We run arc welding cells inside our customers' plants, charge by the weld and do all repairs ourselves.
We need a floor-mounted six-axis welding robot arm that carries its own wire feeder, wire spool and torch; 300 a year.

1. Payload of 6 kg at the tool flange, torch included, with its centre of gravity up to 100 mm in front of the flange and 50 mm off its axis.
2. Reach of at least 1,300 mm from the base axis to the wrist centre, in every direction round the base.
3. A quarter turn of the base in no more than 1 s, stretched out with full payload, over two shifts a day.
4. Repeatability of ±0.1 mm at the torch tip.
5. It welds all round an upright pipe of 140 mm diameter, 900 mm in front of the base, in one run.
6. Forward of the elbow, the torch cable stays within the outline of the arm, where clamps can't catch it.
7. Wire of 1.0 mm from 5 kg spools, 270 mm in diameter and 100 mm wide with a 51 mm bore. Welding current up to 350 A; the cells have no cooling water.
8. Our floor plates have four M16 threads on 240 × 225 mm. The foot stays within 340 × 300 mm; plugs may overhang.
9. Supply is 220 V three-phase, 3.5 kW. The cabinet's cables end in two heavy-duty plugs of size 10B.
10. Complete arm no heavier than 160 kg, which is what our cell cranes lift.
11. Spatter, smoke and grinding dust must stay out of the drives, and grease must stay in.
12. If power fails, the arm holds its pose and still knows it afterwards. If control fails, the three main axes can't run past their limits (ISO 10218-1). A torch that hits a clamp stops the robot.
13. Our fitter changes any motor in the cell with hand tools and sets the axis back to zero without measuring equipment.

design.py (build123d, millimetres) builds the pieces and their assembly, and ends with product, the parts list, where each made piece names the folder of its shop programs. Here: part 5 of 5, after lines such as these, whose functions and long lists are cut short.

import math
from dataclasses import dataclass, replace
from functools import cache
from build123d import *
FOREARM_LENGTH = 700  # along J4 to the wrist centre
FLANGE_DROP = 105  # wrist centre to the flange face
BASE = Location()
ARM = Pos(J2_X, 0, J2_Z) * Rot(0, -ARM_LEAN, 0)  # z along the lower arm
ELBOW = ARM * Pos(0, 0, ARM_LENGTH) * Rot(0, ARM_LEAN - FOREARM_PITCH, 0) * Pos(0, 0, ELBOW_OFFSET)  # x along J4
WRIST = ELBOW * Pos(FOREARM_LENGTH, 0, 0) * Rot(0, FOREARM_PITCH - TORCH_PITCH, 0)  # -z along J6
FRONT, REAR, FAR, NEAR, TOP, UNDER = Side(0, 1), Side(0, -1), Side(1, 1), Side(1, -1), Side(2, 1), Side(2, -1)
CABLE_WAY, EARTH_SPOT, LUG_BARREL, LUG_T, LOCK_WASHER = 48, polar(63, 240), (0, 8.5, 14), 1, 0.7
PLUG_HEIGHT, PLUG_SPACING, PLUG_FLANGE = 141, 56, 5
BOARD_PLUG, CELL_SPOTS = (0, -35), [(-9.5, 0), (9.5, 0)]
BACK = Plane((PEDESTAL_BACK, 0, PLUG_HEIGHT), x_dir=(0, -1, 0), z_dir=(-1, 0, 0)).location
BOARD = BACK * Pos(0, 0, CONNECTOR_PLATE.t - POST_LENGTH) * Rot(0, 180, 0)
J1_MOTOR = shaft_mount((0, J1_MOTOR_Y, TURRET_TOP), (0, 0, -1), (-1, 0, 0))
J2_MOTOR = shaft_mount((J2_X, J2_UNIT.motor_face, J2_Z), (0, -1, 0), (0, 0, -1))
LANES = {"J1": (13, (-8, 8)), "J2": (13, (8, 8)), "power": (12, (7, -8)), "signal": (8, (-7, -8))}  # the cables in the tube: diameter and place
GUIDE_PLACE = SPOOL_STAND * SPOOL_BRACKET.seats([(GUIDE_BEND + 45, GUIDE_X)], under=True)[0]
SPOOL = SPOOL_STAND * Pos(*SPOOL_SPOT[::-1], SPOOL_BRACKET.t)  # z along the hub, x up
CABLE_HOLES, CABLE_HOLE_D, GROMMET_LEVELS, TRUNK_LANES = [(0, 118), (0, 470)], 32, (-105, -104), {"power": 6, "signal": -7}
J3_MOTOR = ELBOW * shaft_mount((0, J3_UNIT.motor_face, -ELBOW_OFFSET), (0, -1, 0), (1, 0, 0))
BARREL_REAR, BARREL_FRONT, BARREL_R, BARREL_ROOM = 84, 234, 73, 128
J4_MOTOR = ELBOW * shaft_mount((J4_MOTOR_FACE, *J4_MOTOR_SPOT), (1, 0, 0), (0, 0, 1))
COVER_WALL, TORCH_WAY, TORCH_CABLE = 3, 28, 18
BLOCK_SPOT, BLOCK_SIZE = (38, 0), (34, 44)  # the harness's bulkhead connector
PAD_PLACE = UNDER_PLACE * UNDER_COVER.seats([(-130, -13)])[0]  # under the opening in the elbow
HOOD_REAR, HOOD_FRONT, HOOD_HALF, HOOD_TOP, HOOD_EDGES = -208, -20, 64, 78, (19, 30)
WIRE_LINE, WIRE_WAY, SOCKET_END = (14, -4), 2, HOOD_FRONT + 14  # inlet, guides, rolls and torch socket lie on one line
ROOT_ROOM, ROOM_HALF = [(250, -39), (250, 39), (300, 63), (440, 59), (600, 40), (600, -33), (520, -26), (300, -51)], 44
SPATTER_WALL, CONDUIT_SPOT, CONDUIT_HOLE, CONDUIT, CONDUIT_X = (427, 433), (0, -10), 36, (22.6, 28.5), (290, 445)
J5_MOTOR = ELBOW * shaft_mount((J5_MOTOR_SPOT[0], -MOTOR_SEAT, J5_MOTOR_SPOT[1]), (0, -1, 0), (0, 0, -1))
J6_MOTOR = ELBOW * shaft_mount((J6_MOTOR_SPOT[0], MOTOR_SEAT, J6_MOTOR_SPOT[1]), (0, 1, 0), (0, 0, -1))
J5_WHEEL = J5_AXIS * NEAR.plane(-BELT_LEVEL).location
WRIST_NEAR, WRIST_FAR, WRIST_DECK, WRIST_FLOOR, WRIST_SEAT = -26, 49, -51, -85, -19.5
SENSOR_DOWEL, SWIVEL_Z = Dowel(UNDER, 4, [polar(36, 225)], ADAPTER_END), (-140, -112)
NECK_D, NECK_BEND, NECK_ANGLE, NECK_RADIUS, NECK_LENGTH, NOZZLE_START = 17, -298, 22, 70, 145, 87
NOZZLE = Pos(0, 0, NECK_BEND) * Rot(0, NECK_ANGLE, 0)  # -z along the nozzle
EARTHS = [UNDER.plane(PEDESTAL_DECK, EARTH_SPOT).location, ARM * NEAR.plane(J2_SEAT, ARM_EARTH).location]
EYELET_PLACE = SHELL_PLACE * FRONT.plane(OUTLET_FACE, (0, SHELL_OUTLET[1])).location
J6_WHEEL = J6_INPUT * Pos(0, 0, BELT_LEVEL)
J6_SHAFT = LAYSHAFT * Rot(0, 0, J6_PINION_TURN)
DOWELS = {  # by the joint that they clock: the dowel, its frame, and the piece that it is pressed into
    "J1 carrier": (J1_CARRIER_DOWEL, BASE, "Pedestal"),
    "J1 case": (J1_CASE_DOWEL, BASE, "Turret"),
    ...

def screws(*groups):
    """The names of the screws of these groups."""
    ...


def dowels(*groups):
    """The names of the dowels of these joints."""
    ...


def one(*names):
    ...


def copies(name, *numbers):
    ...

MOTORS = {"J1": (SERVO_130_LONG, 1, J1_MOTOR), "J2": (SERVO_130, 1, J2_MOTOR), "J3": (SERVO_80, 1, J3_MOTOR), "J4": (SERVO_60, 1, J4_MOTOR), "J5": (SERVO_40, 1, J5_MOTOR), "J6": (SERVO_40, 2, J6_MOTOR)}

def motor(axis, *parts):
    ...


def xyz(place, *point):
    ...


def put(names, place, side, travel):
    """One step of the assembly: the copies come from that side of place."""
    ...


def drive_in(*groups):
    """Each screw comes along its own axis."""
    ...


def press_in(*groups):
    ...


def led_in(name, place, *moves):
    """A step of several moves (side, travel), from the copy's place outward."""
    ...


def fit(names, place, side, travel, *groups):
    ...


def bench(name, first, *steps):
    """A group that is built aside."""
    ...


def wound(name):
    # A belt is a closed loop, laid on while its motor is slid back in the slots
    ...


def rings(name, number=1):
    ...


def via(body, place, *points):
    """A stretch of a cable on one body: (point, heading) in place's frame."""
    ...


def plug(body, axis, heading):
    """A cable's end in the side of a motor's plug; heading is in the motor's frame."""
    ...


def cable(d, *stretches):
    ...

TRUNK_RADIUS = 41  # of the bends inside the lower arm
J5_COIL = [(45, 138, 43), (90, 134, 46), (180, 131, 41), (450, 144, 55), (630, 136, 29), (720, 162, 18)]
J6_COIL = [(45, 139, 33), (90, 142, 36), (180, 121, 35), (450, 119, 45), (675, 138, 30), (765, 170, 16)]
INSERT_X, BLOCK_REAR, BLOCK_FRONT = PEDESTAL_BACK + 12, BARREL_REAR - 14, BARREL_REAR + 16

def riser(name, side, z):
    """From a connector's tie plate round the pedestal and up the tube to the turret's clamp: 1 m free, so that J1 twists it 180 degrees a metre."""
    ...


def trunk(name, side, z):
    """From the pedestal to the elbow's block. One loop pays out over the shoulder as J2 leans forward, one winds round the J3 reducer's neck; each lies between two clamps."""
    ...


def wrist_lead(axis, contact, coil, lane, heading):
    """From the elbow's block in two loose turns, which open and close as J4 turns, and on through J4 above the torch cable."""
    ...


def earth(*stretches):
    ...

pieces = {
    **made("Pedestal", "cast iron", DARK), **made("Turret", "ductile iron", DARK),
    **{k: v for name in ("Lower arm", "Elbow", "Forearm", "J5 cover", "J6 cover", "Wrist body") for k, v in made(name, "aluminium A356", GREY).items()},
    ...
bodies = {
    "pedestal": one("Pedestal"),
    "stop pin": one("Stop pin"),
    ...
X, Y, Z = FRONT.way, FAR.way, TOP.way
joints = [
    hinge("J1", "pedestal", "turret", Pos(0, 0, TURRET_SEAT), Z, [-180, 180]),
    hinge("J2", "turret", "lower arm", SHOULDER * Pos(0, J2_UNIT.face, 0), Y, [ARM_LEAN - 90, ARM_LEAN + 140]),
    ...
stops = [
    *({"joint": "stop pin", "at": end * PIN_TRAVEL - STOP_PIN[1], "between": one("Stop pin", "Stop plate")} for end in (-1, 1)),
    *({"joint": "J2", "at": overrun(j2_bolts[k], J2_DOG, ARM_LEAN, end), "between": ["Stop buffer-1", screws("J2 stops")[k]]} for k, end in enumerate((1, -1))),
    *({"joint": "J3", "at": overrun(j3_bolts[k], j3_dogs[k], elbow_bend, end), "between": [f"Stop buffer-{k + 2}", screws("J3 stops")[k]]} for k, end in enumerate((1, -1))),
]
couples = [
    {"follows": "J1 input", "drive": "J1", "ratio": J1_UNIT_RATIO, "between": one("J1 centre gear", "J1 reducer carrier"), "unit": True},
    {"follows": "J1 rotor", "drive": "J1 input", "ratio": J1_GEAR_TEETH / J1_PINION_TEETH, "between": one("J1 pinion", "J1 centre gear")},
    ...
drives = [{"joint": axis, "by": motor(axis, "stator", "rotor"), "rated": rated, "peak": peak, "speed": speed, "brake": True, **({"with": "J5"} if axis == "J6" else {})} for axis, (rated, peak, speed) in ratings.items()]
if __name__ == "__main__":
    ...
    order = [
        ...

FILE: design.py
        bench("J1 reducer", one("J1 reducer case", "J1 reducer seal", "J1 reducer carrier", "J1 centre gear"), put(rings("J1 bearing"), BASE, TOP, 15), put("J1 O-ring-1", BASE, TOP, 70), put("Drain O-ring-1", BASE, UNDER, 10)),
        bench("turret", "Turret-1", *press_in("J1 case", "J2 case"), *fit("@J1 reducer", BASE, UNDER, 90, "J1 case"), put("Lip seal-1", BASE, TOP, 12), put("Cable tube-1", BASE, UNDER, 135)),
        *fit("@turret", BASE, TOP, 140, "J1 carrier"),
        bench("J1 motor", motor("J1"), *fit("J1 pinion-1", J1_MOTOR, TOP, 45, "J1 pinion")),
        put("Motor O-ring-1", J1_MOTOR, UNDER, 10), *fit("@J1 motor", J1_MOTOR, UNDER, 70, "J1 motor", "J1 grease"),
        *fit(one("Cable bracket", "Cable clip"), BASE, TOP, 20, "cable bracket", "cable clip"),
        *fit("Harness bracket-1", BASE, TOP, 20, "harness bracket"), put("Cable clamp-1", BASE, TOP, 15),
        *fit("Zero plate-2", BASE, TOP, 10, "J2 zero", "J2 stops", "J2 grease"),
        bench("J2 reducer", one("J2 reducer case", "J2 reducer seal", "J2 reducer carrier"), put("J2 O-ring-1", BASE, FAR, 35), put("Output O-ring-1", BASE, NEAR, 5)),
        *fit("@J2 reducer", BASE, NEAR, 50, "J2 case"),
        bench("J2 motor", motor("J2"), *fit("J2 input gear-1", J2_MOTOR, TOP, 55, "J2 input")),
        put("Motor O-ring-2", J2_MOTOR, UNDER, 10), *fit("@J2 motor", J2_MOTOR, UNDER, 80, "J2 motor"),
        bench("lower arm", "Lower arm-1", *press_in("J2 output", "J3 output"), *drive_in("dogs"), put(copies("Stop buffer", 1, 2, 3), ARM, FAR, 12), put(copies("Arm grommet", 1, 2), ARM, FAR, 25)),
        *fit("@lower arm", ARM, NEAR, 20, "J2 output"), put("Earth lug-2", ARM, NEAR, 45), *fit("Toothed washer-2", ARM, NEAR, 45, "arm earth"),
        bench("J3 reducer", one("J3 reducer case", "J3 reducer seal", "J3 reducer carrier"), put("J3 O-ring-1", BASE, FAR, 35), put("Output O-ring-2", BASE, NEAR, 5)),
        bench("J3 motor", motor("J3"), *fit("J3 input gear-1", J3_MOTOR, TOP, 40, "J3 input")),
        bench("J4 reducer", one("J4 reducer case", "J4 reducer output", "J4 wave generator"), *fit("J4 pulley-1", ELBOW, REAR, 16, "J4 pulley"), put("Guide tube-1", ELBOW, FRONT, 75)),
        bench("forearm", "Forearm-1", *press_in("J4 output", "J5 case"), *fit("@J4 reducer", ELBOW, REAR, 20, "J4 output"),
              led_in("Conduit grommet-1", ELBOW, (FRONT, 20), (TOP, 110)), led_in("Conduit-1", ELBOW, (FRONT, 155), (TOP, 110)), led_in("Conduit ring-1", ELBOW, (FRONT, 15), (TOP, 110))),
        bench("J4 motor", motor("J4"), *fit("J4 motor plate-1", J4_MOTOR, TOP, 30, "J4 motor"), *fit("J4 motor pulley-1", J4_MOTOR, TOP, 16, "J4 driver")),
        bench("rear cover", "Rear cover-1", *fit("Harness block-1", ELBOW, FRONT, 35, "harness block"), put("Torch grommet-1", ELBOW, REAR, 20)),
        bench("under cover", "Under cover-1", put("Under pad-1", PAD_PLACE, TOP, 8)),
        bench("elbow", "Elbow-1", *press_in("J3 case", "J4 case"),
              *fit("@J3 reducer", ELBOW, NEAR, 50, "J3 case", "J3 stops", "J3 grease"), put("J3 motor O-ring-1", J3_MOTOR, UNDER, 20), *fit("@J3 motor", J3_MOTOR, UNDER, 60, "J3 motor"),
              *fit("Trunk bracket-1", ELBOW, FAR, 20, "trunk bracket"), put("Elbow grommet-1", ELBOW, REAR, 15),
              *fit("Side cover-1", ELBOW, NEAR, 20, "side cover"), put("Grommet-1", ELBOW, NEAR, 15), *fit("Front guard-1", ELBOW, FRONT, 10, "front guard"), *fit("@under cover", ELBOW, FRONT, 10, "under cover")),
        *fit("@elbow", ARM, FAR, 20, "J3 output", "drains"),
        *fit("@forearm", ELBOW, FRONT, 75, "J4 case"),
        put(copies("Motor post", 1, 2), ELBOW, REAR, 120), put("J4 belt-1", ELBOW, REAR, 110), *fit("@J4 motor", ELBOW, REAR, 115, "J4 motor plate"), *fit("@rear cover", ELBOW, REAR, 30, "rear cover"),
        bench("J6 pinion", "J6 pinion-1", put(rings("Layshaft bearing", 1), WRIST, TOP, 50)),
        bench("layshaft", "Cartridge sleeve-1", put("@J6 pinion", WRIST, TOP, 50), put("Bearing spacer-1", WRIST, TOP, 45), put(rings("Layshaft bearing", 2), WRIST, TOP, 20),
              put("Gear shim-1", WRIST, TOP, 16), put("Bevel gear-1", WRIST, TOP, 16), put("Bevel pin-1", J6_SHAFT, FRONT, 18)),
        bench("flange", "Bearing ring-1", put(rings("J6 bearing"), WRIST, TOP, 12), put("J6 gear-1", WRIST, TOP, 12), put("Wrist liner-1", WRIST, UNDER, 45), *press_in("tool flange")),
        bench("wrist", "Wrist body-1", *press_in("bearing ring", "ring diamond"), *fit("@layshaft", WRIST, UNDER, 85, "cartridge", "wrist grease"), put("Wrist O-ring-1", WRIST, UNDER, 35), *fit("@flange", WRIST, UNDER, 40, "bearing ring"),
              *fit("Tool flange-1", WRIST, UNDER, 10, "tool flange")),
        put("@wrist", WRIST, UNDER, 100), *press_in("J5 output"),
        *fit(one("J5 reducer case", "J5 reducer output", "J5 wave generator"), ELBOW, NEAR, 45, "J5 case", "J5 output"),
        bench("trunnion", "Trunnion-1", put(rings("Small bearing", 2), WRIST, NEAR, 15), put(rings("Small bearing", 1), WRIST, NEAR, 10), put("Pinion shim-1", WRIST, NEAR, 5), put("Bevel pinion-1", WRIST, NEAR, 30), put(rings("Ear bearing"), WRIST, NEAR, 25)),
        *fit("@trunnion", WRIST, FAR, 30, "trunnion"),
        bench("J5 motor", motor("J5"), *fit("Wrist motor plate-1", J5_MOTOR, TOP, 25, "J5 motor"), *fit("J5 pulley-1", J5_MOTOR, TOP, 15, "J5 driver")),
        bench("J6 motor", motor("J6"), *fit("Wrist motor plate-2", J6_MOTOR, TOP, 25, "J6 motor"), *fit("J6 motor pulley-1", J6_MOTOR, TOP, 15, "J6 driver")),
        *fit("@J5 motor", J5_MOTOR, TOP, 110, "J5 motor plate"), *fit("J5 pulley-2", J5_WHEEL, TOP, 15, "J5 pulley"), wound("J5 belt-1"),

        *fit("@J6 motor", J6_MOTOR, TOP, 110, "J6 motor plate"), *fit("J6 pulley-1", J6_WHEEL, TOP, 15, "J6 pulley"), wound("J6 belt-1"),
        *fit("J5 cover-1", ELBOW, NEAR, 25, "J5 cover"), *fit("J6 cover-1", ELBOW, FAR, 25, "J6 cover"),
        *fit(one("Shoulder cap", "Elbow cap"), ARM, NEAR, 70, "shoulder cap", "elbow cap"), *fit("Channel cover-1", ARM, NEAR, 25, "channel cover"),
        bench("connector plate", "Connector plate-1", put(copies("Standoff", 1, 2, 3, 4), BACK, TOP, 12), *fit("Battery board-1", BOARD, TOP, 10, "board")),
        *fit("@connector plate", BACK, TOP, 30, "connector plate"),
        put(one("Connector base", "Connector hood"), BACK, TOP, 50), *fit(one("Signal connector base", "Signal connector hood"), BACK, TOP, 50, "connectors"),
        *fit("Feeder base-1", ELBOW, TOP, 15, "feeder base"),
        bench("feeder", one("Feeder chassis", "Feeder hood", "Feeder motor", "Feeder rolls"), *fit("Feeder shelf-1", ELBOW, UNDER, 10, "feeder")),
        *fit("@feeder", ELBOW, TOP, 45, "feeder shelf"),
        *fit("Spool bracket-1", BASE, FAR, 10, "spool bracket"), *fit("Wire guide-1", GUIDE_PLACE, TOP, 10, "wire guide"), put("Wire bush-1", GUIDE_PLACE, UNDER, 18),
        bench("spool back", "Spool back-1", put(copies("Insert", 1, 2, 3, 4), SPOOL, TOP, 8)), bench("spool shell", "Spool shell-1", put("Wire eyelet-1", EYELET_PLACE, TOP, 8)),
        put("@spool back", SPOOL, TOP, 15), *fit(one("Spool hub", "Spool drum"), SPOOL, TOP, 15, "spool hub"), put("Wire spool-1", SPOOL, TOP, 125), put("Spool nut-1", SPOOL, TOP, 20),
        put("@spool shell", SPOOL, TOP, 130), put(copies("Thumb screw", 1, 2, 3, 4), SPOOL, TOP, 10),
        *press_in("torch adapter"), *fit("Torch adapter-1", WRIST, UNDER, 12, "torch adapter"), *press_in("shock sensor"),
        *fit(one("Shock sensor", "Torch swivel", "Torch holder", "Torch neck", "Gas nozzle", "Contact tip"), WRIST, UNDER, 25, "shock sensor"),
    ]

    # The cabinet feeds two connectors on the pedestal: motor power and earth on the near one, brakes and signals on the far one. It holds the breakers and fuses of all rails.
    # Servo rail: 220 V, three phases, 3.5 kVA, six drives in the cabinet. Peak currents: J1 30 A, J2 27 A, J3 14 A, J4 5 A, J5 and J6 3.3 A.
    # Brake rail: 24 V, 4 A, from the cabinet's safety relays. Encoder rail: 5 V, 1 A, from the drives, backed by 3.6 V from the battery board, limited to 36 mA.
    # Near connector: J1 to J3 on the nine 40 A contacts, J4 to J6 on nine of the 10 A ones.
    # Far connector: brakes (12), feeder and gas valve (4) on 10 A contacts; encoders (24), thermal protectors (12) and shock sensor (2) on 4 A contacts.
    # Elbow's block: J3 (3), feeder and valve (4) on 16 A; J4 to J6 (9) and brakes (8) on 10 A; encoders with battery (24), thermal protectors (8) and shock sensor (2) on 4 A.
    # Earth: 2.5 mm2 to the lug in the pedestal and, branching from the power trunk, to the one in the lower arm; and a core in each motor's cable, which earths turret, elbow and forearm.
    # J1, J2: a hybrid cable each (4 x 2.5 mm2, brake pair, encoder pairs) from the connectors to the motor's plug.
    # J3 to J6: the power trunk (J3 on 1.5 mm2, the others and the brakes on 0.75 mm2) and the signal trunk (encoders, feeder, shock sensor) to the elbow's block, and from there a hybrid lead each.
    # A hybrid cable is drawn to the power connector only, though its brake and encoder pairs go to the other; the harness's ties are left out
    # Feeder and gas valve: 24 V, 4 A, from the welding source over the signal trunk. Each motor's thermal protector goes to its drive.
    # Torch cable: wire, gas, 350 A and the shock sensor's 24 V pair. It is 20 longer than the straight wrist needs and ends in the swivel, so that J4 alone twists it.
    # The stop buttons on cabinet and pendant and the shock sensor open the safety relays, which cut the servo rail and drop the brakes.
    # The cell's hose pack hangs from overhead and ends on the feeder's current stud and gas nipple; its wire conduit runs from the wire bush to the feeder's coupling. Both are the installer's
    cables = [
        cable(LANES["J1"][0], riser("J1", -1, PLUG_HEIGHT + 17), via("turret", BASE, ((-38, 17, 469), (-1, 0.5, 0.9)), ((-71, 56, 491), (-0.3, 1, 0.1))), plug("turret", "J1", Y)),
        cable(LANES["J2"][0], riser("J2", -1, PLUG_HEIGHT), via("turret", BASE, ((29, 23, 459), (1, 0.8, 0.8)), ((68, 66, 462), (0.6, 1, -0.6)), ((98, 106, 412), (1, 0.5, -1))), plug("turret", "J2", Y)),
        trunk("power", -1, PLUG_HEIGHT - 17),
        trunk("signal", 1, PLUG_HEIGHT + 10),
        earth(via("pedestal", BASE, ((INSERT_X, 12 - PLUG_SPACING, PLUG_HEIGHT + 26), X), ((-70, -42, 172), (1, 0, 0.2))), via("pedestal", EARTHS[0], (LUG_BARREL, UNDER.way))),
        earth(via("lower arm", ARM, ((TRUNK_LANES["power"], GROMMET_LEVELS[0] - 4 - TRUNK_RADIUS, 230), (0.25, 0, -1)), ((15, -147, 170), (0, 0.15, -1)), ((14, -124, 105), (-0.1, 0.35, -1)), ((0, -114, 42), (0, 0.2, -1))), via("lower arm", EARTHS[1], (LUG_BARREL, UNDER.way))),
        cable(3, via("pedestal", BOARD, ((*BOARD_PLUG, 9), Z)), via("pedestal", BASE, ((INSERT_X + 22, 22, PLUG_HEIGHT - 25), (0, 1, 0.5)), ((INSERT_X, PLUG_SPACING - 13, PLUG_HEIGHT - 16), REAR.way))),
        cable(7, via("elbow", ELBOW, ((BLOCK_REAR, BLOCK_SPOT[0] + 10, -17), REAR.way), ((36, 64, -44), (-0.1, 0.5, -1)), ((46, 68, -149), UNDER.way)), plug("elbow", "J3", NEAR.way)),
        cable(6, via("elbow", ELBOW, ((BLOCK_FRONT, BLOCK_SPOT[0] + 12, 16), X), ((126, 51, 10), (1, -0.1, -0.6)), ((139, 34, -21), (-0.3, -0.6, -1))), plug("elbow", "J4", UNDER.way)),
        wrist_lead("J5", (BLOCK_SPOT[0] + 12, -15), J5_COIL, 7, Y),
        wrist_lead("J6", (BLOCK_SPOT[0] - 4, -13), J6_COIL, -7, NEAR.way),
        cable(6, via("elbow", ELBOW, ((BLOCK_REAR, BLOCK_SPOT[0] - 4, 17), REAR.way), ((HOOD_FRONT - 1.5, 35, 6), REAR.way))),
        cable(TORCH_CABLE, via("elbow", ELBOW, ((SOCKET_END, *WIRE_LINE), X), *(((x, 0, 0), X) for x in (BARREL_REAR - COVER_WALL - 6, BARREL_REAR)), ((166, 0, -6), X)),
              via("forearm", ELBOW, ((ROOT_ROOM[0][0] + 5, 0, -7), X), *(((x, *CONDUIT_SPOT), X) for x in CONDUIT_X), ((534, 0, 15), (1, 0, 0.5)), ((FOREARM_LENGTH - 46, 0, 37), (1, 0, -0.5))),
              via("wrist", WRIST, ((0, 0, WRIST_DECK - 2), UNDER.way)), via("swivel", WRIST, ((0, 0, SWIVEL_Z[1]), UNDER.way))),
    ]

    # A fillet weld round a pipe of 140, 900 in front of the robot and 430 high, with the torch at 40 degrees; the second half mirrors the first.
    half_seam = [(4, 11, -29, -6, -40, 198), (-10, 15, -26, 16, -37, 132), (-17, 30, -12, 22, -26, 85), (-15, 46, 5, 17, -15, 54), (-8, 58, 20, 9, -5, 27), (0, 62, 26, 0, -1, 0)]
    seam = [dict(zip(MOTORS, pose)) for pose in half_seam + [(-a, b, c, -d, e, -f) for a, b, c, d, e, f in half_seam[-2::-1]]]

    product = {
        "name": "CX0614H six-axis arc welding robot",
        "yearly": 300,
        "pieces": pieces,
        "bodies": bodies,
        "joins": [
            *([name, "Connector plate-1", "press"] for name in copies("Standoff", 1, 2, 3, 4)),
            ["Cable tube-1", "J1 reducer carrier-1", "glue"],  # retaining compound, which also seals the grease in
            ["Lip seal-1", "Turret-1", "press"], ["Grommet-1", "Elbow-1", "press"], ["Bevel pin-1", "J6 pinion-1", "press"], ["Bevel pin-1", "Bevel gear-1", "press"],
            ["Cable clamp-1", "Harness bracket-1", "press"], ["Elbow grommet-1", "Trunk bracket-1", "press"], ["Conduit grommet-1", "Forearm-1", "press"], ["Conduit-1", "Conduit grommet-1", "press"],
            ["Conduit ring-1", "Conduit-1", "press"], ["Torch grommet-1", "Rear cover-1", "press"], ["Under pad-1", "Under cover-1", "glue"],
            ["Wire bush-1", "Wire guide-1", "press"], ["Wire eyelet-1", "Spool shell-1", "glue"],
            *([name, "Spool back-1", "press"] for name in copies("Insert", 1, 2, 3, 4)),
            *([name, "Lower arm-1", "press"] for name in copies("Arm grommet", 1, 2)),
            *([name, head, "press"] for name, head in zip(copies("Stop buffer", 1, 2, 3), screws("dogs"))),
            *([name, f"{piece}-1", "press"] for group, (_, _, piece) in DOWELS.items() for name in dowels(group)),
            ["J1 bearing inner ring-1", "J1 centre gear-1", "press"], ["J1 bearing outer ring-1", "Turret-1", "press"], ["Ear bearing inner ring-1", "Trunnion-1", "press"],
            *([name, f"{seat}-1", "press"] for part, seat in (("Small bearing outer", "Trunnion"), ("Small bearing inner", "Bevel pinion"), ("Layshaft bearing outer", "Cartridge sleeve"), ("Layshaft bearing inner", "J6 pinion"))
              for name in copies(f"{part} ring", 1, 2)),
        ],
        "joints": joints,
        "stops": stops,
        "couples": couples,
        "drives": drives,
        "tools": [{"on": "Tool flange-1", "at": xyz(WRIST, 0, 0, -FLANGE_DROP), "payload_kg": 6}],
        "cables": cables,
        "order": order,
        "show": [
            {"move": seam[0], "seconds": 1.3},
            *({"move": pose, "seconds": 0.4, "steady": True} for pose in seam[1:]),
            {"move": dict.fromkeys(MOTORS, 0), "seconds": 1.3},
        ],
        "stands": False,
        "mounted": one("Pedestal"),
        "spec": {"volts": 220, "watts": 3500, "grams": 130000,
                 "flows": [{"of": "argon", "bar": 0.2, "in": xyz(WRIST, 0, 0, SWIVEL_Z[1] - 3), "out": xyz(WRIST * NOZZLE, 5.8, 0, 3 - NECK_LENGTH), "bore": 2.5}]},
    }
